Subject: Spray coating rig for our pilot customers

Hello,

We are a start-up selling a water-borne coating for small precision parts, and our pilot customers have nothing to apply it with. Please design an enclosed automatic spray coating rig with two chambers that operators can see into. One sprays parts standing on its floor. The other turns parts on a horizontal drum while the film levels. We will place five a year, the first within five months. We have no money for tooling, and each rig should cost no more than €45,000 to build.

The tops of the parts stand 80 to 130 mm above the chamber floor and are sprayed from 30 to 135 mm away. The nozzle sweeps 180 mm from side to side and changes height, both at 100 mm/s. It also needs 70 mm from front to back, but that changes only between jobs. The head must carry 2 kg. The drum must carry 5 kg at 60 rpm, possibly all on one side. Each chamber floor must take 200 N. We spray up to 15 ml/min from a 3 litre fill, and a leak of the whole fill must be caught.

Air over the parts must be filtered to H14 (EN 1822) and leave the filters downward at 0.3 m/s or more. Customers have a 100 mm extraction duct (EN 1506) that draws up to 130 m³/h, a 230 V, 16 A outlet and dry air at 6 bar. Please stay within 900 W. Opening a chamber must stop its motion and the spray, and the compressed air must shut off, vent and lock for service (ISO 4414).

The rig gets a floor space of 2.3 × 0.95 m with its doors shut, under a 2.3 m ceiling, and filters are changed there. Some sites are upstairs, so the limit is 550 kg.

Regards

**Design reasoning**

**What the brief loads**

1. The worst drum load is 5 kg on one side. The worst head load is 2 kg with the nozzle furthest forward. The floors see 200 N anywhere. At five rigs a year without tooling, every made piece must come from sheet, tube, bar or plate, or from a printer.

**Where 1,200 m³/h can go**

2. The air recirculates. Two filter windows of 570 × 570 mm have 0.65 m². Even 0.3 m/s through them is 700 m³/h, which would run at 28 m/s in the extraction spigot's 94.4 mm bore. So two fans blow about 1,200 m³/h up a bay at the left, through two H14 filters, down both chambers, and back through perforated decks and prefilters. About 115 m³/h leaves by the duct, at 4.6 m/s.

3. The return runs in closed stainless trays under the decks, linked to a box under the fans. Using the whole base as the duct would save the trays, but would put coating mist round the controls.

4. Make-up air enters the spray tray ahead of its prefilter, to hold the spray chamber below room pressure.

**Chambers on a closed base**

5. The body is 1,930 × 750 × 2,000 mm, with the decks at 1,140. The base is welded from 40 × 40 × 2 S235 tube with 1.5 mm skins. The chamber frame is 304 tube with 2 mm walls, because it gets wet. Panes are 6 mm polycarbonate on foam gaskets, held by weld studs on all four edges.

6. Under the nozzle a perforated panel lifts out. It lies on three ribs, 6 × 20 mm, spanning 686 mm. With 200 N in the middle of one rib, stress is 200 × 686/4 ÷ 400 mm³ = 86 MPa, against a yield of 235.

**Moving the nozzle**

7. A gantry would put rails and screws over the parts, in the clean downflow. I use a column behind the work, on a low traverse. Column and motor reach 620 mm above the deck, in a chamber 655 high.

8. Traverse and lift share one slide design: a 342 mm aluminium spine, a 15 mm rail with two blocks, and a 12 × 5 ball screw. Each travels 200 mm. Carriages, end plates, rails and screws are then the same parts on both axes.

9. Front to back is set by hand: a 16 mm rod with 80 mm of travel and a clamp knob. A third powered slide would add a motor, a drive and a cable for a move made only between jobs. The cost aim decides this.

10. Force: a 100 W motor gives 0.32 N m, so 2π × 0.32/0.005 = 400 N before losses; I rate each slide at 300 N. The lift raises about 3 kg of arm and head plus 2 kg, or 49 N. At 100 mm/s the screw turns at 1,200 rpm. The lift motor has a brake.

11. With the nozzle furthest forward, the payload hangs 388 mm from the column's face. That is 7.6 N m, and the arm and head add about 5, so each of two blocks 62 mm apart takes some 200 N, on a rail rated at 9 kN. The traverse's rail takes this tilt across its 15 mm width: about 900 N, shared by two blocks.

12. The slots in which the carriages run stay open, so rails and screws are stainless with wipers, behind covers and skirts.

**Turning the drum**

13. Twelve 25 mm stainless bars stand on a 188 mm circle between two aluminium discs. With 5 kg on one bar the torque is 5 × 9.81 × 0.094 = 4.6 N m, or 7 with acceleration.

14. A 200 W servo gives 0.64 N m. A 25:1 reducer and a 2:1 belt make that 32 N m before losses, at 3,000 motor rpm for 60 at the drum. The drive limits it to 20 N m, and I rate the axis at 10. The shaft runs in two 6205 bearings: one located, one floating.

15. Motor and reducer lie behind the drum. In line they would stretch the unit to about 720 mm in a chamber 760 wide.

**Liquid, power and stopping**

16. The 4 litre pressure tank stands in a tray that holds 9.5 litres around it. A tray 320 mm wide would hold 4.8, but would miss about 420 mm of the tank's hose on its way to the deck. So the tray is 570 mm wide, and lies under the whole run. What a split hose squirts past it falls on the base's floor, whose edges are sealed: 4 litres on 1.3 m² stand 3 mm deep. Only a jet on the rear cover could partly run out, at the cover's air slots and unsealed lower edge. Purge falls into a 4 litre pan under the nozzle. What passes it reaches a sump with a drain cock.

17. A sealed steel box in the left base compartment holds the controller, safety relay and three servo drives. The right one holds regulators, valves and a lockout valve that vents and takes a padlock. The operator uses a pendant at either door.

18. Coded guard locks act on the safety relay. An open glazed door stops its own chamber's drives, and either one stops the spray.

19. Each servo motor has one hybrid cable. Cables and hoses pass the decks through glands at the rear. The hoses bow to the column and loop over it to the arm, with slack for all three moves.

**Making**

- Frames: sawn tube and bar, welded in jigs. Bolt holes between frames are drilled from a template after welding, and the sheets between have 12 mm holes for M8.
- Cabinet sheets, DC01: laser cut, folded where needed, powder coated. Bends and reliefs suit one 1.5 mm thickness.
- Wet sheets, 304, 1 to 2 mm: laser cut, folded where needed, and passivated, or powder coated on the chamber walls and glazed doors. Decks and panel are turret punched, as they have over 5,000 holes.
- Fan shelf and pneumatic plate: laser-cut galvanised sheet.
- Slides, drum plates and arm, 6061: milled and anodised, with bearing seats cut in the first set-up.
- Shaft: 304, turned, then ground on journals and seal land. Hubs and the bearing cap are turned.
- Panes are routed, gaskets cut from foam, work stops milled from acetal, and the drum's belt guard printed in PA12.
- Bought: motors, reducer, belts, bearings, rails, screws, spray valve, fans, filters, latches, hinges and all switchgear.

**Assembly and service**

1. Weld, drill and coat the base; seal its floor's edges and fit its feet.
2. Bring the fan box and trays in from the rear, raise and link them. Fit the control box and pneumatics through the door openings.
3. Lay on the decks and the fan shelf.
4. Build the drum unit on the bench and bolt it down.
5. Bolt down the traverse, then add column, arm and valve.
6. Lower on the glazed chamber frame and bolt it.
7. Lay on the filter shelves, bed the canopy in sealant and bolt it down.
8. Slide in prefilters and pan and hang the doors; the glazed doors' latch cams go in through the open roof. Run cables and hoses, clamp in the main filters, then close roof and rear.

Prefilters and pan come out through the base doors. The main filters lift out through the roof, with their handles reaching 2,109 mm as they clear it.

**Check against the brief**

- Sweep 180 mm: met, 200. Front to back 70 mm: met, 80.
- Spray distance: met. The tip stands 95 to 295 mm over the deck, so 30 to 135 mm is reached over parts of 80 and of 130 mm.
- Speeds, 2 kg and 5 kg: met, with 49 of 300 N, 7 of 10 N m, and at most the motors' rated 3,000 rpm.
- 200 N on each floor: to be tested. The ribs hold it by the sum above; the perforated sheets between ribs and bearers are the doubt. If they stay bent, they need more ribs.
- 3 litre fill: met, 4. Leak: met for the tank and for drips from its hose. The tray lies under the tank and its hose up to the deck, and holds 10.8 litres less the tank's 1.3, or 9.5; the sealed floor holds what squirts past it. A jet on the rear cover can run out, so the hose must get an outer hose that drains into the tray. That isn't in the model yet, and is to be tested with water.
- 15 ml/min: to be tested. At 10 g of vapour per m³, 115 m³/h carries off about 19. Room air at 20 °C and 50% humidity takes up only 8.6 g, so a moisture balance must be worked out.
- H14: met by the bought filters; seating to be leak tested. Downflow 0.3 m/s: to be tested; (1,200 − 115)/3,600/0.65 = 0.46 is expected.
- Extraction: 98.9 mm spigot fits the duct, as EN 1506 asks for 98.8 to 99.3. The 115 m³/h is to be set on site, by a damper that the model lacks.
- 900 W: to be measured. Ratings add up to 400 W of motors, 340 of fans and 120 at 24 V, before drive losses. The axes' rated loads need only 10 × 6.28 + 2 × 300 × 0.1 = 123 W, so some 580 plus losses are expected.
- Outlet and air: met, with 3,680 W for 900 and 6 bar for the spray valve's 4.8.
- Stopping and air lockout: provided; the safety circuit is to be tested.
- Space: met. It is 2,034 mm of 2,300 long with pendant and lead, 828 of 950 deep over handles and 2,006 of 2,300 high, or 2,109 at a filter change. The duct's bend must fit in the 129 mm behind its spigot.
- 550 kg: to be weighed; estimated at 400 kg, perhaps 450 with all ducts and controls.
- €45,000: not costed; all parts must be priced before release. The shared slide, the hand-set reach and the absence of tools serve it.
- Five months: to be confirmed from the lead times of bought parts.

Weak spots that stay open: both chambers share one air loop, so loading the drum interrupts spraying. The open carriage slots let some mist in; a trial run must show whether they need bellows. Nothing is rated for flammable coatings. A customer may still purge with solvent, whose mist could catch fire: a metal label on the tank's front warns that only water-borne coating and water-based cleaner may go in, and before release the manual must repeat it. That cannot stop a customer who ignores it, so the buyer must say whether solvent can be ruled out; if not, the rig must be rated for flammable mist. Each roof panel has 16 screws, which slows a filter change. Whether both delays suit the customers is to be asked.

design.py (build123d, millimetres) builds the pieces and their assembly, and ends with product, the parts list, where each made piece names the folder of its shop programs. Its other words: bodies: what moves as one, the first standing still; joins: how the copies of a body hold; joints: a tree, each at 0 in the pose drawn; stops: copies that meet at the end of a range; couples: gears, screws, belts and cables; springs: their two ends; cables: drawn only; order: each copy with the way it comes from, and how far; show: about six seconds of the product at work; carries: the load of its use; yearly: how many are made in a year; spec: the ratings, loads, sizes and flows of such a product; drives: what moves each axis; tools: tool points with their payload; unit: two parts of one bought reducer or screw. Part 1 of 6:

FILE: design.py
"""Enclosed automatic spray coating rig: a drum chamber and a spray chamber on a closed base, under filtered downflow."""

import math

from build123d import *


# ---------------------------------------------------------------- sizes

# Cabinet
WIDTH, DEPTH, HEIGHT = 1930, 750, 2000
SKIRT_Z, DECK_Z, BAND_Z = 30, 1140, 1795
BAY, SPLIT = 310, 1170  # the seams beside the blank bay and between the chambers
MODULES = ((BAY, SPLIT), (SPLIT, WIDTH))
MIDDLES = tuple((a + b) / 2 for a, b in MODULES)
MID_Y = DEPTH / 2
SKIN, DECK_T, DUCT_T = 1.5, 2, 1

# Base frame
TUBE, TUBE_WALL, TUBE_R = 40, 2, 4
FRAME_Z0, FRAME_Z1 = 50, DECK_Z - DECK_T
INSET = SKIN + TUBE / 2
FRAME_YS = (INSET, DEPTH - INSET)
OPENING_W, SILL_Z, LINTEL_Z = 686, 175, FRAME_Z1 - TUBE
OPENING_H = LINTEL_Z - SILL_Z
OPENING_Z = (SILL_Z + LINTEL_Z) / 2
OPENING_XS = (MIDDLES[0], WIDTH - SKIN - TUBE - OPENING_W / 2)
STATIONS = (INSET, *(x + side * (OPENING_W + TUBE) / 2 for x in OPENING_XS for side in (-1, 1)))
RAIL_L, CROSS_L, POST_L = WIDTH - 2 * SKIN, DEPTH - 2 * (SKIN + TUBE), LINTEL_Z - FRAME_Z0 - TUBE
POST_Z = LINTEL_Z - POST_L / 2
FAN_RAIL_X = BAY - 12.5  # under the fan shelf's inner edge
BEARER_W, BEARER_T = 25, 20
DECK_RIB_YS, DECK_RIB_T = (70, 200, 366, 387), 6  # three under the grate, one under the deck's edge behind it
FOOT_XS = (22, 520, 1205, WIDTH - 22)
FOOT_D, FOOT_HEX_Z, FOOT_STUD = 46, 20, 55
FLOOR_Z, FLOOR_W = FRAME_Z0 + TUBE, CROSS_L - 1
BOLT_Y = 30  # the bolts between base, chamber frame and canopy; both frames are drilled from one template after welding
SLEEVE_D, SLEEVE_BORE, SLEEVE_HOLE, BUSH_THREAD = 13, 10, 13.1, (8, 18)  # they pass welded sleeves, so that no tube is crushed
BOLT_YS = (BOLT_Y, DEPTH - BOLT_Y)
BOLT_INSET = 140
BOLT_XS = tuple(x for a, b in MODULES for x in (a + BOLT_INSET, b - BOLT_INSET))

# Rear and left end
HATCH_W, HATCH_H = OPENING_W + 4, OPENING_H + 4
COVER_W, COVER_H = 756, 970
COVER_SCREWS = [(side * (OPENING_W + TUBE) / 2, rise) for side in (-1, 1) for rise in (-400, 0, 400)]
KEYHOLE_D, KEYHOLE_DROP = 11, 10  # covers and bay panel hang on their two top screws
HANDLE_PITCH, HANDLE_H, HANDLE_T, HANDLES = 120, 45, 12, ((-200, 120), (200, 120))
MAINS_AT, AIR_AT, MAIN_EARTH_AT = (80, 320), (250, 200), (110, 420)  # x and z on the rear skin
STOP_AT, ISOLATOR_AT, PLUG_AT, PENDANT_AT = (200, 740), (330, 740), (460, 740), (560, 990)  # y and z on the left end
PENDANT, MAGNET_D, MAGNET_H, MAGNETS = (130, 230, 55), 30, 7, ((0, -70), (0, 70))
BUTTON_HOLE, GLAND_HOLE, AIR_HOLE = 22.3, 25.3, 20.3
CONTACTS = {"Stop contacts": (30, 40, 47), "Isolator contacts": (64, 64, 80)}  # width, height, depth behind the skin
INTAKE_SLOT, INTAKE_PITCH, INTAKE_SLOTS, INTAKE_RISE = (100, 6), 120, 5, -300  # fresh air, in each rear cover
EXHAUST_AT, EXHAUST_D, EXHAUST_BORE, EXHAUST_L = (BAY / 2, 1600), 98.9, 94.4, 40  # x and z on the bay's rear; a male end for 100 mm duct, EN 1506: 98.8 to 99.3
BAY_PANEL_Z = 1540

# Return duct: closed trays under the decks and a box under the fans, linked in a row
SEAL_W, SEAL_T, TRAY_GAP = 10, 6, 4  # the foam strip, and the gap that it fills round the trays
TRAY_BAYS = ((STATIONS[0], FAN_RAIL_X), STATIONS[1:3], STATIONS[3:])  # the rails that carry fan box, drum tray and spray tray
TRAY_XS, TRAY_WS = zip(*(((a + b) / 2, b - a - TUBE - 2 * TRAY_GAP) for a, b in TRAY_BAYS))
TRAY_Y0, TRAY_Y1, TRAY_Z0, TRAY_Z1, TRAY_LIP = 46, 620, 800, FRAME_Z1 - TRAY_GAP, 12
TRAY_Y, TRAY_INSIDE = (TRAY_Y0 + TRAY_Y1) / 2, (TRAY_WS[1] - 2 * DUCT_T, TRAY_Y1 - TRAY_Y0 - 2 * DUCT_T)
TRAY_SCREW_Z, TRAY_SCREW_YS, TRAY_EAR = LINTEL_Z + TUBE / 2, (110, 290, 555), 24
TRAY_NOTCH = (TRAY_Y0 + 14, TRAY_Y1 - 8, FRAME_Z1 - BEARER_T - TRAY_GAP)  # from y to y, down to z: it clears bearers and ribs
DUCT, DUCT_Z, DUCT_FLANGE, DUCT_FLANGE_T = (500, 100), 875, 20, 6
DUCT_L = STATIONS[3] - STATIONS[2] + TUBE + 2 * TRAY_GAP
DUCT_SCREWS = [(across, side * (DUCT[1] + DUCT_FLANGE) / 2) for across in (-230, 0, 230) for side in (-1, 1)]
TRAY_WINDOW, PREFILTER, PREFILTER_PLAY, PREFILTER_Z = (450, 350), (490, 390, 45), 2, 965
PREFILTER_Y = TRAY_Y0 + DUCT_T + PREFILTER[1] / 2  # the slot's cover keeps it home
LEDGE_H, CURB_H, WEEP_D, WEEP_Y = 15, 25, 8, 580
FILTER_SLOT = (600, 125)  # prefilter and catch pan come out at the front
FILTER_SLOT_Z, SLOT_COVER, SLOT_SCREWS = PREFILTER_Z + FILTER_SLOT[1] / 2, (650, 145), ((-314, 0), (314, 0))
CATCH_PAN, CATCH_Z, CATCH_PLAY, RUNNER, PAN_STOP = (590, 345, 22), 1046, 2, (25, 15), (3, 12)
MAKE_UP_ZS = (1060, 1080)  # two rows of slots let fresh air into the spray tray, ahead of its prefilter
DRAIN_AT, DRAIN_D, DRAIN_THREAD, DRAIN_SOCKET = (250, 130), 18, (20.955, 1.814), (26.5, 15)  # G1/2
PRESSURE_TAPS = ((200, PREFILTER_Z + 50), (230, PREFILTER_Z - 50))  # x and z on its rear wall

# Decks and air
DECK_PLAY, DECK_SEAM = 3, 2  # to the skins, and between two sheets
DECK_EDGE = SKIN + DECK_PLAY
GRATE, GRATE_Y, GRATE_PLAY, FINGER_HOLE, FINGER_X = (610, 318), 217, 1, 22, 289  # the perforated panel under the nozzle lifts out
GLAND_Y = 660
DRUM_GLANDS = ((756, GLAND_Y),)
SPRAY_GLANDS = ((1400, GLAND_Y), (1450, GLAND_Y), (1690, GLAND_Y))  # hoses, lift, traverse
FAN_SIDE, FAN_H, FAN_PITCH, FAN_BORE = 225, 89, 196, 200
FANS = ((TRAY_XS[0], 215), (TRAY_XS[0], 485))
BAY_GLANDS = ((200, GLAND_Y), (250, GLAND_Y), (150, GLAND_Y))  # fans; lamps, locks and airflow; earth
GRILLE_SLOT, GRILLE_PITCH = 8, 11
FILTER, FILTER_H, FILTER_FRAME, FILTER_WINDOW, FILTER_GRIP = 610, 69, 20, 570, (130, 40, 8)
SEAT_BAR, SEAT_BAR_AT = (3, 25), FILTER_WINDOW / 2 + 5  # flat bars on edge under the gasket's land
CLAMP_OUT, CLAMP_PITCH = FILTER / 2 + 3.2, 340  # two on each side; the screws locate the filter
CLAMP_W, CLAMP_LIP, CLAMP_HEEL = 50, 18, 13
LAMP_L, LAMP_Y, LAMP_PITCH, LAMP_H = 290, 63, 270, 22
FLOW_X, FLOW_PITCH, FLOW_H, FLOW_PROBE = 235, 56, 42, 90  # the airflow switch beside each lamp
GROMMET_HOLE, GROMMET_INSET, GROMMET_Y, GROMMET_CIRCLE = 16, 62.5, 82, 6

# Perforation: fields of (first hole's x, y, holes in a row, rows)
PERF_D, PERF_PITCH, PERF_ROW = 5, 8, 6.93
DRUM_FIELDS = ((412, 66, 12, 76), (516, 66, 68, 8), (516, 552, 68, 8))
SPRAY_FIELDS = ((1708, 446, 20, 24),)
GRATE_FIELDS = ((-270, -149, 68, 44),)

# Chamber frame
POST, RAIL_H, POST_R = 50, 25, 3
CHAMBER_H = BAND_Z - DECK_Z
CHAMBER_Z = (DECK_Z + BAND_Z) / 2
LIGHT_H, LIGHT_D = CHAMBER_H - 2 * RAIL_H, DEPTH - 2 * POST  # the clear openings of the frame
LIGHT_WS = tuple(b - a - 2 * POST for a, b in MODULES)
CHAMBER_YS = (POST / 2, DEPTH - POST / 2)
RAIL_ZS = (DECK_Z + RAIL_H / 2, BAND_Z - RAIL_H / 2)
WINDOW_W, WINDOW_H = 606, 570
WINDOW_XS = (SPLIT + POST - POST_R, WIDTH - POST_R)
WINDOW_PANE = (LIGHT_D - 4, LIGHT_H - 10)
PANE_T, PANE_HOLE, GASKET_T, GASKET_FITTED = 6, 7, 3, 2
NOTCH_INSET, WINDOW_NOTCH_XS, DOOR_NOTCH_RISES = 3, (-160, 0, 160), (-100, 100)  # a pane is held on all four edges, on its narrow lands by studs in notches
WINDOW_HOLES = [(side * (LIGHT_D / 2 - 11), rise) for side in (-1, 1) for rise in (-270, -90, 90, 270)]
WINDOW_NOTCHES = [(across, side * (WINDOW_PANE[1] / 2 - NOTCH_INSET)) for side in (-1, 1) for across in WINDOW_NOTCH_XS]
WINDOW_STUDS = WINDOW_HOLES + WINDOW_NOTCHES
STUD_FLANGE, PANE_SPACER, PANEL_SPACER = 1, (4.2, 6), (5.3, 10)  # spacers set the squeeze of the gaskets

# Canopy and roof
HOOD_Z, HOOD_R, HOOD_FLANGE = BAND_Z + DECK_T, 25, 45
EDGE_FLANGE, FLANGE_RISE, RELIEF = 40, 10, 1.5  # flanges stiffen the canopy's free edges and bed them on posts and shelves
ROOF, ROOF_WINDOW, ROOF_PITCH = 690, 636, 165
ROOF_SCREWS = [(i * ROOF_PITCH, j * ROOF_PITCH) for i in range(-2, 3) for j in range(-2, 3) if 2 in (abs(i), abs(j))]

# Doors
DOOR_GAP, DOOR_T, DOOR_SWING, CORNER_GAP = 3, 14.5, 180, 0.25
STILE, DOOR_RAIL = 42, 26
GLAZED_H, BASE_DOOR_W, BASE_DOOR_H = LIGHT_H - 2 * DOOR_GAP, OPENING_W - 2 * DOOR_GAP, OPENING_H - 2 * DOOR_GAP
GLAZED_WS = tuple(w - 2 * DOOR_GAP for w in LIGHT_WS)
GLAZED_HINGES, BASE_HINGES = (-200, 200), (-308, 308)  # above the door's middle
GLAZED_LATCHES, BASE_LATCH, LATCH_INSET, LEVER_L = (-235, 235), 92, 22, 38
HINGE_H, HINGE_LEAF, HINGE_T, HINGE_R = 50, 22, 6, 5.5
HINGE_SCREW, HINGE_PITCH = 14, 30
PANE_SIDE, PANE_EDGE, STUD_EDGE = 31, 5, 14  # from the door's edges
SEAL_FITTED = 4.5  # 0.03 N/mm on the seal: 95 N round a base door, and about 1 N m at its latch
JAMB_Y, JAMB_T, JAMB_W = DOOR_T + SEAL_FITTED, 3, 12
LATCH_HOLE, LATCH_FLATS, LATCH_ROOM = 16.2, 14.1, 30  # the cut-out of an M16 quarter-turn, and room for a socket on its nut
CAM_T, CAM_W, CAM_REACH, CAM_RAMP = 4, 19, 19, 3.2
SWITCH_Y, SWITCH_PITCH, SWITCH_W, SWITCH_H, TARGET_PITCH = 37, 70, 24, 34, 44  # guard locks

# Drum
DRUM_Y, DRUM_Z = 310, 1280
DRUM_D, DRUM_X0, DRUM_X1, DISC_T = 220, 712, 958, 12
BARS, BAR_D, BAR_CIRCLE, BAR_RECESS = 12, 25, 188, 2
BAR_THREAD, TIE_THREAD, UPRIGHT_THREAD = (8, 18), (6, 13), (6, 11)  # size and depth
BAR_L = DRUM_X1 - DRUM_X0 - 2 * (DISC_T - BAR_RECESS)
HUB_BORE, HUB_BOSS, HUB_BOSS_L, HUB_FLANGE, HUB_OUT, HUB_PILOT, HUB_L, HUB_CIRCLE = 30, 46, 14, 74, 22, 40, 32, 60
HOME_AT, HOME_D, HOME_L = (-39, 39), 12, 65
BED_X0, BED_X1, BED_Y0, BED_Y1, BED_T, BED_GROOVE = 528, 1030, 135, 540, 15, 3
BED_SCREW_XS, BED_SCREW_YS = (610, 710, 810, 910), (155, 520)
PLATE_T, HEAD_X, MIDDLE_X, TAIL_X = 20, 556, 648, 985
PLATE_FRONT, PLATE_REAR, HEAD_REAR, PLATE_TOP, HEAD_REAR_TOP = -125, 110, 205, 75, 50  # from the drum's axis
PLATE_FOOT = DECK_Z + BED_T - BED_GROOVE - DRUM_Z
PLATE_SCREWS, HEAD_SCREWS = (-100, 85), (-100, 85, 180)
TIE_D, TIES = 12, ((-110, 45), (-110, -25), (90, 62))
TIE_L = MIDDLE_X - HEAD_X - PLATE_T
BEARING_D, BEARING_OD, BEARING_W, SEAT_DEPTH, SEAT_LIP = 25, 52, 15, 17, 46  # 6205
CAP_D, CAP_T, CAP_BORE, CAP_CIRCLE = 76, 6, 44, 64
HEAD_BEARING_X, TAIL_BEARING_X = HEAD_X + SEAT_DEPTH - BEARING_W, TAIL_X + 1
SHAFT_X0, SHAFT_X1, PULLEY_SEAT, COLLAR_D, COLLAR_X = 518, 1005, 20, 35, 580
CLIP_GROOVE, CLIP_SLOT, CLIP_T = 23.9, 1.3, 1.2  # DIN 471
HUB_KEY, PULLEY_KEY = (8, 7, 25, 4), (6, 6, 20, 3.5)  # DIN 6885: width, height, length, depth in the shaft
HUB_KEY_XS = (DRUM_X0 - HUB_OUT + HUB_L / 2, DRUM_X1 + HUB_OUT - HUB_L / 2)
PULLEY_L = 28
PULLEY_KEY_X = SHAFT_X0 + PULLEY_L / 2
DRUM_TEETH, REDUCER_TEETH, DRUM_BELT_TEETH, DRUM_CENTRES = 60, 30, 110, 160.72  # HTD 5M
REDUCER_ANGLE, REDUCER_RATIO, REDUCER_POCKET, REDUCER_L, REDUCER_CIRCLE = 5, 25, 12, 90, 52
REDUCER_AT = (DRUM_CENTRES * math.cos(math.radians(REDUCER_ANGLE)), DRUM_CENTRES * math.sin(math.radians(REDUCER_ANGLE)))
REDUCER_X = HEAD_X + PLATE_T - REDUCER_POCKET
DRUM_GUARD_RS, DRUM_GUARD_H, DRUM_GUARD_WALL, DRUM_GUARD_EARS, EAR_R = (58, 37), 44, 2.5, ((-65, 0), (0, -65), (140, -34)), 12
TENSION = 3  # length of adjustment in the motor slots
LARGE_SERVO = dict(side=60, flange=7, pilot=50, circle=70, shaft=14, out=30)
SMALL_SERVO = dict(side=40, flange=5, pilot=30, circle=46, shaft=8, out=25)
DRUM_MOTOR_L, TRAVERSE_MOTOR_L, LIFT_MOTOR_L = 120, 80, 110

# The slide, alike for traverse and lift: x along it from the idle end, z off the spine's face. Its rail
SPINE_L, SPINE_W, SPINE_T, LEDGE = 342, 80, 15, 26
CARRIAGE_AT, TRAVEL = 206, (-135, 65)
GUIDE_Y, GUIDE_L, GUIDE_W, GUIDE_PITCH, GUIDE_HOLES, GUIDE_Z = 20, 336, 15, 60, 6, 5  # profile rail 15
RIB_W, RIB_H = 21, 6
BLOCK_W, BLOCK_H, BLOCK_XS, BLOCK_HOLES = 34, 28, (-31, 31), 26
SCREW_Y, SCREW_Z, SCREW_D, LEAD = -19, 17, 12, 5
NUT_D, NUT_L, NUT_CIRCLE, NUT_FACE = 24, 30, 32, 47.5
NUT_BORE = NUT_D + 0.2  # the nut finds the screw's line: its screws are tightened last, near the drive end
SHOULDER_H = 2.5  # the carriage's datum edge beside each block
CARRIAGE_L, CARRIAGE_W, CARRIAGE_T, TONGUE, LUG_W, LUG_Z = 125, 86, 10, 1.5, 36, 1.5
CARRIAGE_Z = GUIDE_Z + BLOCK_H
SIDE_Z = CARRIAGE_Z + CARRIAGE_T / 2
CHEEK_SCREWS, ARM_SCREWS = (-31, 0, 31), (0, 31, 55)
IDLE_T, DRIVE_T, END_H = 15, 22, 46
PAIR_OD, PAIR_W, PAIR_LIP, SPIGOT, SHIM = 26, 16, 3.5, 2, 0.5  # 7000 pair; the shim is picked to leave no end play
IDLE_OD, IDLE_W, IDLE_GAP, IDLE_FLOAT, IDLE_LIP = 22, 7, 3, 0.3, 19  # 608
PAIR_X = SPINE_L + PAIR_LIP
DRIVE_FACE = SPINE_L + DRIVE_T
END_SCREWS, TOP_SCREWS, FOOT_SCREWS = (-19, 25), (-19, 33), ((30, 15), (-32, 37))
DOWEL_D, DOWEL_L, DOWEL_TIGHT, DOWEL_SLIP, DOWEL_DRILL = 4, 12, 3.98, 4.02, 3.8  # ISO 2338, in reamed holes
END_DOWELS, CHEEK_DOWELS = (-32, 12), (-39, 39)
DOWEL_SLOT_L, DOWEL_SLOT_DEPTH = 6, 6.5  # the second dowel of a pair stands in a slot that points at the first
BUFFER_Y, BUFFER_H = 20, 6
RAIL_SCREW_XS = [SPINE_L / 2 + (k - (GUIDE_HOLES - 1) / 2) * GUIDE_PITCH for k in range(GUIDE_HOLES)]

# Traverse
HEAD_AXIS_X, TRAVERSE_Y = 1460, 540
TRAVERSE_X = HEAD_AXIS_X - CARRIAGE_AT
TRAVERSE_SCREW_XS, TRAVERSE_SCREW_YS = (50, 292), (-31, 52)
SKIRT_SCREWS, SKIRT_TOP, SIDE_SKIRT_ZS = (21, 121, 221, 321), 31, (8, 25)
TRAVERSE_LIMITS = ((24, 59), (318, 59))  # 2 beside the rear cheek, which reaches them 2 past each end of its travel
SIDE_T, CHEEK_L, CHEEK_Z0, CHEEK_Z1, CHEEK_TOP_SCREWS = 8, 90, 2, 50, (-18, 18)
FOOT_T, FOOT_REAR = 10, 100
SLIDE_TEETH, SLIDE_BELT_TEETH, SLIDE_CENTRES = 24, 75, 76.5  # HTD 3M
FLAT_AT, FLAT_L = 3.5, 20  # from the axis and from the end: the flat on the 8 mm shafts for a pulley's set screw
GUARD_L, GUARD_W, GUARD_H, GUARD_WALL, GUARD_FLOOR, GUARD_R, MOTOR_PLATE_T = 126, 48, 26, 3, 2, 8, 8
GUARD_SCREWS = (-SLIDE_CENTRES / 2 - 6, -SLIDE_CENTRES / 2 + 6)
STOP_XS, STOP_Y, STOP_SIZE, STOP_PITCH = (1275, 1425, 1575), 398, (50, 18, 12), 30  # in line behind the nozzle's field; the partition's sill is the side stop
STOPS = [(x, STOP_Y) for x in STOP_XS]

# Column, arm and valve
COLUMN_Y = 548
COLUMN_Z = DECK_Z + SPINE_T + CHEEK_Z1 + FOOT_T + IDLE_T
ARM_Z = COLUMN_Z + CARRIAGE_AT
LIFT_LIMITS = ((83, 35), (335, 35))  # 2 beside the arm's tail, which reaches them 2 past each end of its travel
LIFT_COVER_T, LIFT_COVER_HOLE = 3, 4.8
BRACE_T, BRACE_L, BRACE_H, BRACE_SCREWS, BRACE_FOOT_SCREWS = 16, 74, 70, (15, 42), (25, 55)
MOUNT_L, MOUNT_BORE, MOUNT_WINDOW, MOUNT_WINDOW_Z = 56, 20, (30, 14), 30
ARM_FRONT, ARM_REAR, ARM_TOP, ARM_NOSE_H, ARM_ROOT_H, ARM_TAIL_H = 275, 575, 62, 36, 74, 42
NOSE_L, NOSE_H, NOSE_SCREWS, NOSE_SCREW_DROP = 40, 66, (10, 30), 18
ROD_D, ROD_L, ROD_DROP, ROD_PLAY, KEYWAY_W, KEYWAY_DEPTH = 16, 144, 50, 0.05, 6, 2.5
REACH = (-70, 10)
ROD_BUSH_D, ROD_BUSH_L, ROD_BUSH_FLANGE = 18, 12, (24, 1)  # a plastic bush in each end of the nose
KNOB_Y, ROD_Z = ARM_FRONT + NOSE_L / 2, ARM_Z + ARM_TOP - ROD_DROP
VALVE_Y, VALVE_D, VALVE_L, TIP_Z = 230, 25.4, 104, 1370
ROD_Y = VALVE_Y + 16
HOLDER_W, HOLDER_H, HOLDER_REAR, HOLDER_EAR, HOLDER_SLIT, PINCH_Y = 36, 22, 32, 26, 2, -19.5
ARM_CLIP, COLUMN_CLIP, CABLE_CLAMP = (425, -12), (290, -5), (320, -34)  # for hoses and cables

# Uprights on the rear sill
UPRIGHT_XS, UPRIGHT_Y, UPRIGHT_D, UPRIGHT_L = (1096, 1555), 722, 16, 311
UPRIGHT_Z, UPRIGHT_CLAMP_Z = DECK_Z + RAIL_H, 1312
SOCKET_D, SOCKET_H, SOCKET_FLANGE, SOCKET_FLANGE_T, SOCKET_PITCH = 25, 35, 44, 6, 34
TOP_D, TOP_T = 40, 12
SENSOR_CLAMP, SENSOR_SCREWS = (28, 46, 20), (-16, -28)
SENSOR_AIMS = (-30, -14)  # at the drum's load, and past the parked column at the work; height and aim are set for each job

# Control box and pneumatic plate in the base
PANEL_W, PANEL_H, PANEL_T, PANEL_Z = 640, 500, 2, 485
PANEL_Y, BOX_Y = (DEPTH - SKIN - TUBE - t for t in (PANEL_T, SKIN))
PANEL_SCREWS = [(x, y) for y in (-230, 230) for x in (-270, 270)]
BOX_W, BOX_H, BOX_D, LID_LAP, LID_H = 630, 570, 185, 8, 15  # sealed; its 1.2 m2 shed 80 W at 12 K over the base
PILLAR_D, PILLAR_THREAD, PILLARS = 12, (6, 13), [(x, y) for y in (-265, 265) for x in (-295, 295)]
PILLAR_L, SEAL_WASHER = BOX_D + SEAL_FITTED, (6.4, 12, 1.6)
TOP_GLAND_XS, BOTTOM_GLAND_XS = (-230, -40, 10, 60, 200), (-235, -185, 66)  # stop and pendant, three for signals, motors; mains, fans, earth
BOX_EARTH = (160, -170)
DIN_L, DIN_X, DIN_YS, DIN_PITCH = 400, -90, (140, -120), 380
DIN_GEAR = {  # row, x, width, height, depth
    "Safety relay": (0, -230, 45, 100, 110), "Controller": (0, -130, 130, 100, 75), "Signal terminals": (0, 10, 120, 60, 48),
    "Mains terminals": (1, -235, 40, 60, 48), "Breakers": (1, -160, 90, 85, 72), "Contactor": (1, -70, 45, 78, 90), "Power supply": (1, 10, 56, 124, 115),
    "Earth terminals": (1, 66, 44, 60, 48)}
SERVO_DRIVES, DRIVE_SIZE, DRIVE_PITCH = ((140, 120), (200, 120), (260, 120)), (45, 150, 130), 166
REGULATORS, SOLENOIDS, AIR_SWITCHES = ((-220, 0), (-120, 0), (-20, 0)), ((-220, 160), (-120, 160), (-20, 160)), ((100, 160), (215, 160))
AIR_PITCH, LOCKOUT_AT = 56, (-280, -130)
TANK_D, TANK_H, TANK_X, STRAP_Y, STRAP_W, STRAP_EAR = 150, 270, 170, -175, 30, 30
TANK_LABEL, LABEL_RISE = (80, 70, 0.3), 115  # degrees round the tank, height, thickness
DRIP_TRAY, DRIP_TRAY_X, DRIP_TRAY_Y = (570, 260, 75), 45, 600  # 9.5 litres round the tank; it lies under the tank's hose up to the deck

# Metric threads and socket screws
PITCH = {3: 0.5, 4: 0.7, 5: 0.8, 6: 1, 8: 1.25, 12: 1.75}
CLEAR = {3: 3.4, 4: 4.5, 5: 5.5, 6: 6.6, 8: 9, 12: 13.5}
LOOSE = {6: 9, 8: 12}  # in sheet that lies on a welded frame
HEAD = {3: 5.5, 4: 7, 5: 8.5, 6: 10, 8: 13}
SINK = {4: 8, 5: 10, 6: 11}
HEX_KEY = {3: 2.5, 4: 3, 5: 4, 6: 5, 8: 6}
CLINCH_HOLE, RIVET_NUT_HOLE = {5: 6.4, 6: 8.7}, {4: 6.1, 5: 7.1}
LEAD_IN = 0.5

# ---------------------------------------------------------------- features

X, Y, Z = Vector(1, 0, 0), Vector(0, 1, 0), Vector(0, 0, 1)
LOW, HIGH = (Align.CENTER, Align.CENTER, Align.MIN), (Align.CENTER, Align.CENTER, Align.MAX)
CUT = Mode.SUBTRACT
FLIP = Rot(0, 180, 0)


def facing(normal, points):
    """Places on a face, with their z pointing out of it."""
    return [Location(Plane(point, x_dir=X if abs(normal.X) < 0.5 else Y, z_dir=normal)) for point in points]


def ring_of(circle, count, start=45):
    return [(circle / 2 * math.cos(a), circle / 2 * math.sin(a)) for a in (math.radians(start + k * 360 / count) for k in range(count))]


def square_of(pitch):
    return [(i * pitch / 2, j * pitch / 2) for i in (-1, 1) for j in (-1, 1)]


def block(x0, x1, y0, y1, z0, z1, mode=Mode.ADD):
    with Locations((x0, y0, z0)):
        Box(x1 - x0, y1 - y0, z1 - z0, align=Align.MIN, mode=mode)


def disc(d, z0, z1, mode=Mode.ADD):
    with Locations((0, 0, z0)):
        Cylinder(d / 2, z1 - z0, align=LOW, mode=mode)


def hexagon(flats, z0, z1, mode=Mode.ADD):
    with BuildSketch(Plane.XY.offset(z0)) as outline:
        RegularPolygon(flats / 2, 6, major_radius=False)
    extrude(outline.sketch, amount=z1 - z0, mode=mode)


def drill(normal, points, d, depth):
    with Locations(*facing(normal, points)):
        Cylinder(d / 2, depth, align=HIGH, mode=CUT)


def tap(normal, points, d, depth):
    """Blind threads; the core hole runs three pitches further."""
    drill(normal, points, d, depth)
    drill(normal, points, round(d - PITCH[d] + 0.01, 1), depth + 3 * PITCH[d])


def dowel_seats(normal, points):
    """Blind reamed holes that grip half a dowel."""
    drill(normal, points, DOWEL_TIGHT, DOWEL_L / 2)
    drill(normal, points, DOWEL_DRILL, DOWEL_L / 2 + 1)


def dowel_slot(normal, point):
    """A blind slot whose flanks guide half a dowel."""
    with BuildSketch(*facing(normal, [point])) as slot:
        SlotOverall(DOWEL_SLOT_L, DOWEL_SLIP)
    extrude(slot.sketch, amount=-DOWEL_SLOT_DEPTH, mode=CUT)


def counterbore(normal, points, d, sunk, through):
    drill(normal, points, CLEAR[d], through)
    drill(normal, points, SINK[d], sunk)


def seat(normal, points, d, depth):
    """Bores with a lead-in chamfer."""
    drill(normal, points, d, depth)
    with Locations(*facing(normal, points)):
        Cone(d / 2, d / 2 + LEAD_IN, LEAD_IN, align=HIGH, mode=CUT)


def circles(points, d):
    with Locations(*points):
        Circle(d / 2, mode=CUT)


def turned(profile):
    """A half section (radius, z), revolved about z."""
    with BuildSketch(Plane.XZ) as half:
        Polygon(*profile, align=None)
    revolve(half.sketch, axis=Axis.Z)


def folded(plane, points, radii, t=SKIN):
    """The section of folded sheet: it lies left of the square-cornered line through points, with these inside radii."""
    line = [Vector(p) for p in points]
    left = [Z.cross((b - a).normalized()) for a, b in zip(line, line[1:])]
    other = [p + t * n for p, n in zip(line, [left[0], *(a + b for a, b in zip(left, left[1:])), left[-1]])]
    with BuildSketch(plane) as section:
        Polygon(*other[::-1], *line, align=None)
        for k, radius in enumerate(radii, 1):
            outside, inside = (line[k], other[k]) if left[k - 1].cross(left[k]).Z > 0 else (other[k], line[k])
            fillet(section.vertices().sort_by_distance(inside)[0], radius)
            fillet(section.vertices().sort_by_distance(outside)[0], radius + t)
    return section.sketch


def pan(width, length, high, t=SKIN):
    """A sheet with its four edges folded up, corner to corner. The welds that close the corners are left out"""
    for plane, span, run in ((Plane.XZ, width, length), (Plane.YZ, length, width)):
        section = folded(plane, [(-span / 2, high), (-span / 2, 0), (span / 2, 0), (span / 2, high)], (t, t), t)
        extrude(section, amount=run / 2 - 2 * t, both=True)
        with BuildSketch(plane) as flanges:
            with Locations(*[(side * (span - t) / 2, 2 * t) for side in (-1, 1)]):
                Rectangle(t, high - 2 * t, align=(Align.CENTER, Align.MIN))
        extrude(flanges.sketch, amount=run / 2 - t - CORNER_GAP, both=True)


def hanging_holes(screws):
    """Clearance holes, of which the two outer ones at the top are keyholes."""
    across, top = max(screws)
    circles(screws, CLEAR[6])
    with Locations((-across, top), (across, top)):
        Rectangle(CLEAR[6], KEYHOLE_DROP, align=(Align.CENTER, Align.MAX), mode=CUT)
        circles([(0, -KEYHOLE_DROP)], KEYHOLE_D)


def intake_slots(rises, mode=CUT):
    with Locations(*[(0, rise) for rise in rises]):
        with GridLocations(INTAKE_PITCH, 0, INTAKE_SLOTS, 1):
            SlotOverall(*INTAKE_SLOT, mode=mode)


def grille(centres, bore, mode=CUT):
    """Slots that fill a circle and keep fingers out."""
    count = int((bore / 2 - GRILLE_SLOT) // GRILLE_PITCH)
    for across in (k * GRILLE_PITCH for k in range(-count, count + 1)):
        with Locations(*[(x, y + across) for x, y in centres]):
            SlotOverall(round(2 * math.sqrt((bore / 2) ** 2 - across**2)) - GRILLE_SLOT, GRILLE_SLOT, mode=mode)


def flat_bar(length, width, t):
    with BuildPart() as bar:
        Box(length, width, t)
    return bar.part


def tube(plane, width, height, radius, length):
    with BuildSketch(plane) as section:
        RectangleRounded(width, height, radius)
        RectangleRounded(width - 2 * TUBE_WALL, height - 2 * TUBE_WALL, radius - TUBE_WALL, mode=CUT)
    extrude(section.sketch, amount=length / 2, both=True)


def flat_sheet(width, height, t, window=None, holes=(), hole=CLEAR[5], corner=0):
    with BuildPart() as sheet:
        with BuildSketch():
            RectangleRounded(width, height, corner) if corner else Rectangle(width, height)
            if window:
                RectangleRounded(*window, 2, mode=CUT)
            if holes:
                circles(holes, hole)
        extrude(amount=t)
    return sheet.part


# ---------------------------------------------------------------- base frame

HINGE_RISES = [side * HINGE_PITCH / 2 for side in (-1, 1)]
HINGE_INTO_POST = HINGE_SCREW - DOOR_GAP / 2


def base_tube(plane, length, normal=Z, points=(), d=RIVET_NUT_HOLE[5], depth=TUBE_WALL):
    with BuildPart() as bar:
        tube(plane, TUBE, TUBE, TUBE_R, length)
        if points:
            drill(normal, points, d, depth)
    return bar.part


def make_bottom_rail():
    return base_tube(Plane.YZ, RAIL_L, -Z, [(x - WIDTH / 2, 0, -TUBE / 2) for x in FOOT_XS], CLEAR[12])


def make_top_rail():
    return base_tube(Plane.YZ, RAIL_L, Z, [(x - WIDTH / 2, BOLT_Y - INSET, TUBE / 2) for x in (BAY / 2, *BOLT_XS)], SLEEVE_HOLE, TUBE)


def make_cross_rail():
    return base_tube(Plane.XZ, CROSS_L)


def make_tray_rail():
    return base_tube(Plane.XZ, CROSS_L, X, [(TUBE / 2, y - MID_Y, 0) for y in TRAY_SCREW_YS])


def make_base_post():
    return base_tube(Plane.XY, POST_L)


def base_hinge_post(hand):
    rises = [OPENING_Z - POST_Z + hinge + rise for hinge in BASE_HINGES for rise in HINGE_RISES]
    return base_tube(Plane.XY, POST_L, -Y, [(hand * (TUBE / 2 - HINGE_INTO_POST), -TUBE / 2, z) for z in rises])


def make_left_hinge_post():
    return base_hinge_post(1)


def make_right_hinge_post():
    return base_hinge_post(-1)


def make_rear_post():
    return base_tube(Plane.XY, POST_L, Y, [(0, TUBE / 2, OPENING_Z - POST_Z + rise) for x, rise in COVER_SCREWS if x > 0])


def make_door_sill():
    return base_tube(Plane.YZ, OPENING_W)


def make_plate_rail():
    return base_tube(Plane.YZ, OPENING_W, -Y, [(x, -TUBE / 2, 0) for x, y in PANEL_SCREWS if y > 0])


def make_frame_bush():
    with BuildPart() as bush:
        disc(SLEEVE_D, 0, TUBE)
        tap(Z, [(0, 0, TUBE)], *BUSH_THREAD)
    return bush.part


def make_frame_sleeve():
    return make_ring(SLEEVE_BORE, SLEEVE_D, TUBE)


def bearer(xs, d):
    with BuildPart() as bar:
        Box(OPENING_W, BEARER_W, BEARER_T, align=HIGH)
        drill(Z, [(x, 0, 0) for x in xs], d, BEARER_T)
    return bar.part


def make_drum_bearer():
    return bearer([x - OPENING_XS[0] for x in BED_SCREW_XS], 8)


def make_traverse_bearer():
    return bearer([TRAVERSE_X + x - OPENING_XS[1] for x in TRAVERSE_SCREW_XS], 6)


def make_deck_rib():
    return flat_bar(OPENING_W, DECK_RIB_T, BEARER_T)


# ---------------------------------------------------------------- base skins

SKIN_H = DECK_Z - SKIRT_Z
HANDS = (1, -1)  # the left doors open to the left, the right ones to the right
BASE_HINGE_XS = [x - hand * (OPENING_W - DOOR_GAP) / 2 for x, hand in zip(OPENING_XS, HANDS)]
GLAZED_HINGE_XS = [x - hand * (w - DOOR_GAP) / 2 for x, w, hand in zip(MIDDLES, LIGHT_WS, HANDS)]
HANDLE_SCREWS = [(x + side * HANDLE_PITCH / 2, y) for x, y in HANDLES for side in (-1, 1)]


def make_front_skin():
    """Skin and posts are drilled together after welding, from the door openings, and the rivet nuts are set through both."""
    with BuildPart() as skin:
        with BuildSketch():
            with Locations((0, SKIRT_Z)):
                Rectangle(WIDTH, SKIN_H, align=Align.MIN)
            with Locations(*[(x, OPENING_Z) for x in OPENING_XS]):
                Rectangle(OPENING_W, OPENING_H, mode=CUT)
            circles([(x - hand * HINGE_SCREW, OPENING_Z + hinge + rise) for x, hand in zip(BASE_HINGE_XS, HANDS) for hinge in BASE_HINGES for rise in HINGE_RISES], RIVET_NUT_HOLE[5])
        extrude(amount=SKIN)
    return skin.part


def make_rear_skin():
    with BuildPart() as skin:
        with BuildSketch():
            with Locations((0, SKIRT_Z)):
                Rectangle(WIDTH, SKIN_H, align=Align.MIN)
            with Locations(*[(x, OPENING_Z) for x in OPENING_XS]):
                RectangleRounded(HATCH_W, HATCH_H, 2, mode=CUT)
            circles([(x + across, OPENING_Z + rise) for x in OPENING_XS for across, rise in COVER_SCREWS], RIVET_NUT_HOLE[5])
            circles([MAINS_AT], GLAND_HOLE)
            circles([AIR_AT], AIR_HOLE)
        extrude(amount=SKIN)
    return skin.part


def end_skin(holes):
    with BuildPart() as skin:
        with BuildSketch():
            with Locations((SKIN, SKIRT_Z)):
                Rectangle(DEPTH - 2 * SKIN, SKIN_H, align=Align.MIN)
            for d, points in holes.items():
                circles(points, d)
        extrude(amount=SKIN)
    return skin.part


def make_left_skin():
    return end_skin({BUTTON_HOLE: [STOP_AT, ISOLATOR_AT], GLAND_HOLE: [PLUG_AT]})


def make_right_skin():
    return end_skin({})


def make_floor():
    return flat_sheet(RAIL_L, FLOOR_W, SKIN)


def make_rear_cover():
    with BuildPart() as cover:
        with BuildSketch():
            RectangleRounded(COVER_W, COVER_H, 5)
            hanging_holes(COVER_SCREWS)
            circles(HANDLE_SCREWS, CLEAR[5])
            intake_slots([INTAKE_RISE])
        extrude(amount=SKIN)
    return cover.part


def make_base_jamb():
    return flat_bar(OPENING_H, JAMB_W, JAMB_T)


def make_base_jamb_rail():
    return flat_bar(OPENING_W - 2 * JAMB_W, JAMB_W, JAMB_T)


def make_chamber_jamb():
    return flat_bar(LIGHT_H, JAMB_W, JAMB_T)


def make_left_jamb_rail():
    return flat_bar(LIGHT_WS[0] - 2 * JAMB_W, JAMB_W, JAMB_T)


def make_right_jamb_rail():
    return flat_bar(LIGHT_WS[1] - 2 * JAMB_W, JAMB_W, JAMB_T)


# ---------------------------------------------------------------- return duct: x from a tray's middle, y and z as in the cabinet

FRONT_WALL, REAR_WALL = Plane.XZ.offset(-TRAY_Y0 - DUCT_T), Plane.XZ.offset(-TRAY_Y1)
CURB_W, RUNNER_X = PREFILTER[0] + 2 * PREFILTER_PLAY, CATCH_PAN[0] / 2 + CATCH_PLAY + SKIN


def trough(width):
    """Floor, front and rear wall, with a lip on each wall for the seal under the deck."""
    line = [(TRAY_Y0 + TRAY_LIP, TRAY_Z1), (TRAY_Y0, TRAY_Z1), (TRAY_Y0, TRAY_Z0), (TRAY_Y1, TRAY_Z0), (TRAY_Y1, TRAY_Z1 - DUCT_T), (TRAY_Y1 + TRAY_LIP, TRAY_Z1 - DUCT_T)]
    extrude(folded(Plane.YZ, line, [DUCT_T] * 4, DUCT_T), amount=width / 2 - DUCT_T, both=True)


def filter_slot(shoulder):
    """Level with the prefilter's ledge between the curbs, and wider above a shoulder on each side."""
    with BuildSketch(FRONT_WALL) as slot:
        with Locations((0, PREFILTER_Z + FILTER_SLOT[1])):
            Rectangle(CURB_W, FILTER_SLOT[1], align=(Align.CENTER, Align.MAX))
            Rectangle(FILTER_SLOT[0], FILTER_SLOT[1] - shoulder, align=(Align.CENTER, Align.MAX))
        fillet(slot.vertices(), 1)
        with Locations(*[(x, FILTER_SLOT_Z + z) for x, z in SLOT_SCREWS]):
            Circle(CLINCH_HOLE[5] / 2)
    extrude(slot.sketch, amount=DUCT_T, mode=CUT)


def make_fan_box():
    with BuildPart() as box:
        trough(TRAY_WS[0])
    return box.part


def make_return_tray():
    with BuildPart() as tray:
        trough(TRAY_WS[1])
        filter_slot(CURB_H)
    return tray.part


def make_spray_tray():
    """Below the duct's sill it is a sump of 9 litres. The cross-break that leads to its drain is left out"""
    with BuildPart() as tray:
        trough(TRAY_WS[2])
        filter_slot(CATCH_Z - PREFILTER_Z)  # the runners' front ends are welded to its shoulders
        with BuildSketch(REAR_WALL):
            intake_slots(MAKE_UP_ZS, Mode.ADD)
            with Locations(*PRESSURE_TAPS):
                Circle(CLINCH_HOLE[5] / 2)
        extrude(amount=DUCT_T, mode=CUT)
        drill(-Z, [(*DRAIN_AT, TRAY_Z0)], DRAIN_D, DUCT_T)
    return tray.part


def tray_side(duct):
    """x to the rear, y up."""
    y0, y1, low = TRAY_NOTCH
    with BuildPart() as side:
        with BuildSketch() as outline:
            with Locations((TRAY_Y0, TRAY_Z0)):
                Rectangle(TRAY_Y1 + TRAY_LIP - TRAY_Y0, TRAY_Z1 - TRAY_Z0, align=Align.MIN)
            with Locations((y0, low)):
                Rectangle(y1 - y0, TRAY_Z1 - low, align=Align.MIN, mode=CUT)
            with Locations(*[(y, TRAY_SCREW_Z) for y in TRAY_SCREW_YS]):
                Rectangle(TRAY_EAR, TRAY_EAR)
            fillet(outline.vertices(), DUCT_T)
            circles([(y, TRAY_SCREW_Z) for y in TRAY_SCREW_YS], CLEAR[6])
            if duct:
                with Locations((TRAY_Y, DUCT_Z)):
                    RectangleRounded(*DUCT, 5, mode=CUT)
                    circles(DUCT_SCREWS, CLEAR[6])
        extrude(amount=DUCT_T / 2, both=True)
    return side.part


def make_tray_side():
    return tray_side(True)


def make_blind_side():
    return tray_side(False)


def make_prefilter_ledge():
    """Its flanges point down, and are welded to the tray all round. What runs on to it outside the curb drains through the weep hole."""
    with BuildPart() as ledge:
        pan(*TRAY_INSIDE, LEDGE_H, DUCT_T)
        with BuildSketch():
            with Locations((0, PREFILTER_Y - TRAY_Y)):
                RectangleRounded(*TRAY_WINDOW, 10)
            with Locations((0, WEEP_Y - TRAY_Y)):
                Circle(WEEP_D / 2)
        extrude(amount=DUCT_T, mode=CUT)
    return ledge.part


def make_prefilter_curb():
    """Guides the prefilter, stops it, and keeps liquid off its frame."""
    half, reach = CURB_W / 2 + DUCT_T, PREFILTER[1] + PREFILTER_PLAY + DUCT_T
    with BuildPart() as curb:
        extrude(folded(Plane.XY, [(half, 0), (half, reach), (-half, reach), (-half, 0)], (DUCT_T, DUCT_T), DUCT_T), amount=CURB_H, dir=Z)
    return curb.part


def make_catch_pan():
    """Lies between grate and prefilter, and takes 4 litres of purge and run-off; the air turns round its rim."""
    with BuildPart() as tray:
        pan(*CATCH_PAN, DUCT_T)
    return tray.part


def make_pan_runner():
    with BuildPart() as runner:
        extrude(folded(Plane.XZ, [(-RUNNER[0], -SKIN), (0, -SKIN), (0, RUNNER[1])], (SKIN,)), amount=TRAY_INSIDE[1] / 2, both=True)
    return runner.part


def make_pan_stop():
    return flat_bar(CATCH_PAN[0], *PAN_STOP)


def make_slot_cover():
    return flat_sheet(*SLOT_COVER, SKIN, holes=SLOT_SCREWS, hole=CLEAR[6], corner=5)


def make_drip_tray():
    with BuildPart() as tray:
        pan(*DRIP_TRAY, DUCT_T)
    return tray.part


# ---------------------------------------------------------------- decks and shelves


def frame_bolts(module):
    return [(x, y) for x in BOLT_XS[2 * module:2 * module + 2] for y in BOLT_YS]


STOP_SCREWS = [(x + side * STOP_PITCH / 2, y) for x, y in STOPS for side in (-1, 1)]
BED_SCREWS = [(x, y) for x in BED_SCREW_XS for y in BED_SCREW_YS]
TRAVERSE_SCREWS = [(TRAVERSE_X + x, TRAVERSE_Y + y) for x in TRAVERSE_SCREW_XS for y in TRAVERSE_SCREW_YS]
DECK_SEAMS, DECK_YS = (FAN_RAIL_X, STATIONS[3]), (DECK_EDGE, DEPTH - DECK_EDGE)  # each seam lies on a rail
DRUM_DECK_HOLES = {LOOSE[8]: frame_bolts(0) + BED_SCREWS, GLAND_HOLE: DRUM_GLANDS}
SPRAY_DECK_HOLES = {LOOSE[8]: frame_bolts(1), LOOSE[6]: TRAVERSE_SCREWS, CLINCH_HOLE[5]: STOP_SCREWS, GLAND_HOLE: SPRAY_GLANDS}
GRATE_HOLES = {FINGER_HOLE: [(-FINGER_X, 0), (FINGER_X, 0)]}
GRATE_WINDOW = [(middle - span / 2 - GRATE_PLAY, middle + span / 2 + GRATE_PLAY) for middle, span in zip((OPENING_XS[1], GRATE_Y), GRATE)]


def oblong(xs, ys):
    return Wire.make_polygon([(xs[0], ys[0]), (xs[1], ys[0]), (xs[1], ys[1]), (xs[0], ys[1])])


def deck(xs, ys, holes, fields, windows=()):
    perforation = [(x + PERF_PITCH * (i + j % 2 / 2), y + PERF_ROW * j) for x, y, count, rows in fields for j in range(rows) for i in range(count)]
    rims = [Wire.make_circle(d / 2, Plane(point)) for d, points in {**holes, PERF_D: perforation}.items() for point in points]
    with BuildPart() as sheet:
        extrude(Face(oblong(xs, ys), rims + [oblong(*window) for window in windows]), amount=DECK_T, dir=Z, clean=False)
    return sheet.part


def make_drum_deck():
    return deck((DECK_SEAMS[0] + DECK_SEAM / 2, DECK_SEAMS[1] - DECK_SEAM / 2), DECK_YS, DRUM_DECK_HOLES, DRUM_FIELDS)


def make_spray_deck():
    return deck((DECK_SEAMS[1] + DECK_SEAM / 2, WIDTH - DECK_EDGE), DECK_YS, SPRAY_DECK_HOLES, SPRAY_FIELDS, [GRATE_WINDOW])


def make_grate():
    return deck(*((-span / 2, span / 2) for span in GRATE), GRATE_HOLES, GRATE_FIELDS)


FAN_SCREWS = [(x + u, y + v) for x, y in FANS for u, v in square_of(FAN_PITCH)]


def make_fan_shelf():
    with BuildPart() as shelf:
        with BuildSketch():
            with Locations((DECK_EDGE, DECK_EDGE)):
                Rectangle(DECK_SEAMS[0] - DECK_SEAM / 2 - DECK_EDGE, DEPTH - 2 * DECK_EDGE, align=Align.MIN)
            grille(FANS, FAN_BORE)
            circles(FAN_SCREWS, CLINCH_HOLE[5])
            circles([(BAY / 2, y) for y in BOLT_YS], LOOSE[8])
            circles(BAY_GLANDS, GLAND_HOLE)
        extrude(amount=DECK_T)
    return shelf.part


GROMMETS = [(SPLIT - hand * GROMMET_INSET, GROMMET_Y) for hand in HANDS]
FILTER_CLAMPS = [tuple(Vector(CLAMP_OUT, side * CLAMP_PITCH / 2).rotate(Axis.Z, 90 * k))[:2] for k in range(4) for side in (-1, 1)]
SHELF_XS = ((BAY, SPLIT + POST / 2), (SPLIT + POST / 2, WIDTH))  # they meet on the partition's rail
LAMP_SCREWS = [(side * LAMP_PITCH / 2, LAMP_Y - MID_Y) for side in (-1, 1)]
FLOW_SCREWS = [[(hand * FLOW_X + side * FLOW_PITCH / 2, LAMP_Y - MID_Y) for side in (-1, 1)] for hand in HANDS]


def filter_shelf(module):
    (x0, x1), middle = SHELF_XS[module], MIDDLES[module]
    with BuildPart() as shelf:
        with BuildSketch():
            with Locations(((x0 + x1) / 2 - middle, 0)):
                Rectangle(x1 - x0, DEPTH)
            RectangleRounded(FILTER_WINDOW, FILTER_WINDOW, 5, mode=CUT)
            circles([(x - middle, y - MID_Y) for x, y in frame_bolts(module)], LOOSE[8])
            circles(FILTER_CLAMPS, CLINCH_HOLE[6])
            circles(LAMP_SCREWS + FLOW_SCREWS[module], CLINCH_HOLE[5])
            circles([(GROMMETS[module][0] - middle, GROMMET_Y - MID_Y)], GROMMET_HOLE)
        extrude(amount=DECK_T)
    return shelf.part


def make_left_shelf():
    return filter_shelf(0)


def make_right_shelf():
    return filter_shelf(1)


def make_seat_bar():
    return flat_bar(2 * SEAT_BAR_AT, *SEAT_BAR)


def make_filter_clamp():
    """Its heel stands on the shelf, and the screw draws its lip on to the filter's frame."""
    top = FILTER_H + DECK_T
    with BuildPart() as clamp:
        extrude(folded(Plane.XZ, [(CLAMP_HEEL, 0), (CLAMP_HEEL, top), (-CLAMP_LIP, top)], (DECK_T,), DECK_T), amount=CLAMP_W / 2, both=True)
        drill(Z, [(0, 0, top)], CLEAR[6], DECK_T)
    return clamp.part


# ---------------------------------------------------------------- chamber frame and glazing


def chamber_post(normal=Z, points=(), d=RIVET_NUT_HOLE[5]):
    with BuildPart() as post:
        tube(Plane.XY, POST, POST, POST_R, CHAMBER_H)
        if points:
            drill(normal, points, d, TUBE_WALL)
    return post.part


def make_chamber_post():
    return chamber_post()


def make_chamber_hinge_post():
    return chamber_post(-Y, [(POST / 2 - HINGE_INTO_POST, -POST / 2, hinge + rise) for hinge in GLAZED_HINGES for rise in HINGE_RISES])


def make_chamber_latch_post():
    return chamber_post(-X, [(-POST / 2, SWITCH_Y - POST / 2, side * SWITCH_PITCH / 2) for side in (-1, 1)], RIVET_NUT_HOLE[4])


def chamber_rail(module, upright=False):
    middle = MIDDLES[module]
    with BuildPart() as rail:
        tube(Plane.YZ, POST, RAIL_H, POST_R, LIGHT_WS[module])
        off = (BOLT_Y - POST / 2) * (-1 if upright else 1)
        drill(Z, [(x - middle, off, RAIL_H / 2) for x in BOLT_XS[2 * module:2 * module + 2]], SLEEVE_HOLE, RAIL_H)
        if upright:
            drill(Z, [(UPRIGHT_XS[module] - middle + side * SOCKET_PITCH / 2, UPRIGHT_Y - CHAMBER_YS[1], RAIL_H / 2) for side in (-1, 1)], RIVET_NUT_HOLE[4], TUBE_WALL)
    return rail.part


def make_left_chamber_rail():
    return chamber_rail(0)


def make_right_chamber_rail():
    return chamber_rail(1)

def make_left_rear_sill():
    return chamber_rail(0, upright=True)


def make_right_rear_sill():
    return chamber_rail(1, upright=True)


def make_rail_sleeve():
    return make_ring(SLEEVE_BORE, SLEEVE_D, RAIL_H)


def make_chamber_side_rail():
    with BuildPart() as rail:
        tube(Plane.XZ, POST, RAIL_H, POST_R, LIGHT_D)
    return rail.part


def make_left_rear_wall():
    return flat_sheet(LIGHT_WS[0], LIGHT_H, SKIN)


def make_right_rear_wall():
    return flat_sheet(LIGHT_WS[1], LIGHT_H, SKIN)


def make_bay_wall():
    return flat_sheet(LIGHT_D, LIGHT_H, SKIN)


def make_window_frame():
    return flat_sheet(LIGHT_D, LIGHT_H, SKIN, (WINDOW_W, WINDOW_H))


def stud_notches(studs, along, t):
    """Round-ended notches from the studs out to the pane's edge"""
    with BuildSketch() as notches:
        with Locations(*[stud + along * math.copysign(PANE_HOLE / 2, stud.dot(along)) for stud in map(Vector, studs)]):
            SlotCenterToCenter(PANE_HOLE, PANE_HOLE, rotation=along.get_angle(X))
    extrude(notches.sketch, amount=t, mode=CUT)


def window_pane(t, window=None):
    with BuildPart() as pane:
        add(flat_sheet(*WINDOW_PANE, t, window, WINDOW_HOLES, PANE_HOLE, 4))
        stud_notches(WINDOW_NOTCHES, Y, t)
    return pane.part


def make_window_pane():
    return window_pane(PANE_T)


def make_window_gasket():
    return window_pane(GASKET_T, (WINDOW_W + 2, WINDOW_H + 2))


# ---------------------------------------------------------------- canopy and roof

HOOD_H = HEIGHT - HOOD_Z
HOOD_XS = ((BAY, SPLIT), (SPLIT, WIDTH - SKIN))


def canopy_section(height):
    line = [(HOOD_FLANGE, 0), (0, 0), (0, height), (DEPTH, height), (DEPTH, 0), (DEPTH - HOOD_FLANGE, 0)]
    return folded(Plane.YZ, line[::-1], (SKIN, HOOD_R - SKIN, HOOD_R - SKIN, SKIN))


def edge_flange(start, along, inward, up, length):
    """Folds a stretch of a sheet's edge up, between two reliefs; start lies on its outer face. The welds that close the reliefs are left out"""
    with BuildSketch(Plane(start + length / 2 * along, x_dir=along, z_dir=up)) as notch:
        Rectangle(length, 4 * SKIN)
        with GridLocations(length - RELIEF, 0, 2, 1):
            SlotCenterToCenter(5 * SKIN, RELIEF, rotation=90)
    extrude(notch.sketch, amount=SKIN, mode=CUT)
    across = Plane(start + length / 2 * along, x_dir=inward, z_dir=inward.cross(up))
    extrude(folded(across, [(0, EDGE_FLANGE), (0, 0), (EDGE_FLANGE, 0)], (SKIN,)), amount=length / 2 - RELIEF, both=True)


def hood(module):
    x0, x1 = HOOD_XS[module]
    middle = MIDDLES[module] - x0
    with BuildPart() as cover:
        extrude(canopy_section(HOOD_H), amount=x1 - x0, dir=X)
        with BuildSketch(Plane.XY.offset(HOOD_H)):
            with Locations((middle, MID_Y)):
                RectangleRounded(ROOF_WINDOW, ROOF_WINDOW, 5)
        extrude(amount=-SKIN, mode=CUT)
        drill(Z, [(middle + u, MID_Y + v, HOOD_H) for u, v in ROOF_SCREWS], CLINCH_HOLE[5], SKIN)
        drill(Z, [(x - x0, y, SKIN) for x, y in frame_bolts(module)], LOOSE[8], SKIN)
    return cover.part


def make_left_hood():
    return hood(0)


def make_right_hood():
    return hood(1)


def make_bay_cover():
    with BuildPart() as cover:
        extrude(canopy_section(HEIGHT - DECK_Z), amount=BAY - SKIN, dir=X)
        for y, up in ((0, Y), (DEPTH, -Y)):
            edge_flange(Vector(BAY - SKIN, y, FLANGE_RISE), Z, -X, up, HOOD_Z - DECK_Z - FLANGE_RISE)
        drill(Z, [(BAY / 2 - SKIN, y, SKIN) for y in BOLT_YS], LOOSE[8], SKIN)
        with BuildSketch(Plane((EXHAUST_AT[0] - SKIN, DEPTH, EXHAUST_AT[1] - DECK_Z), x_dir=X, z_dir=Y)):
            grille([(0, 0)], EXHAUST_BORE, Mode.ADD)
        extrude(amount=-SKIN, mode=CUT)
    return cover.part
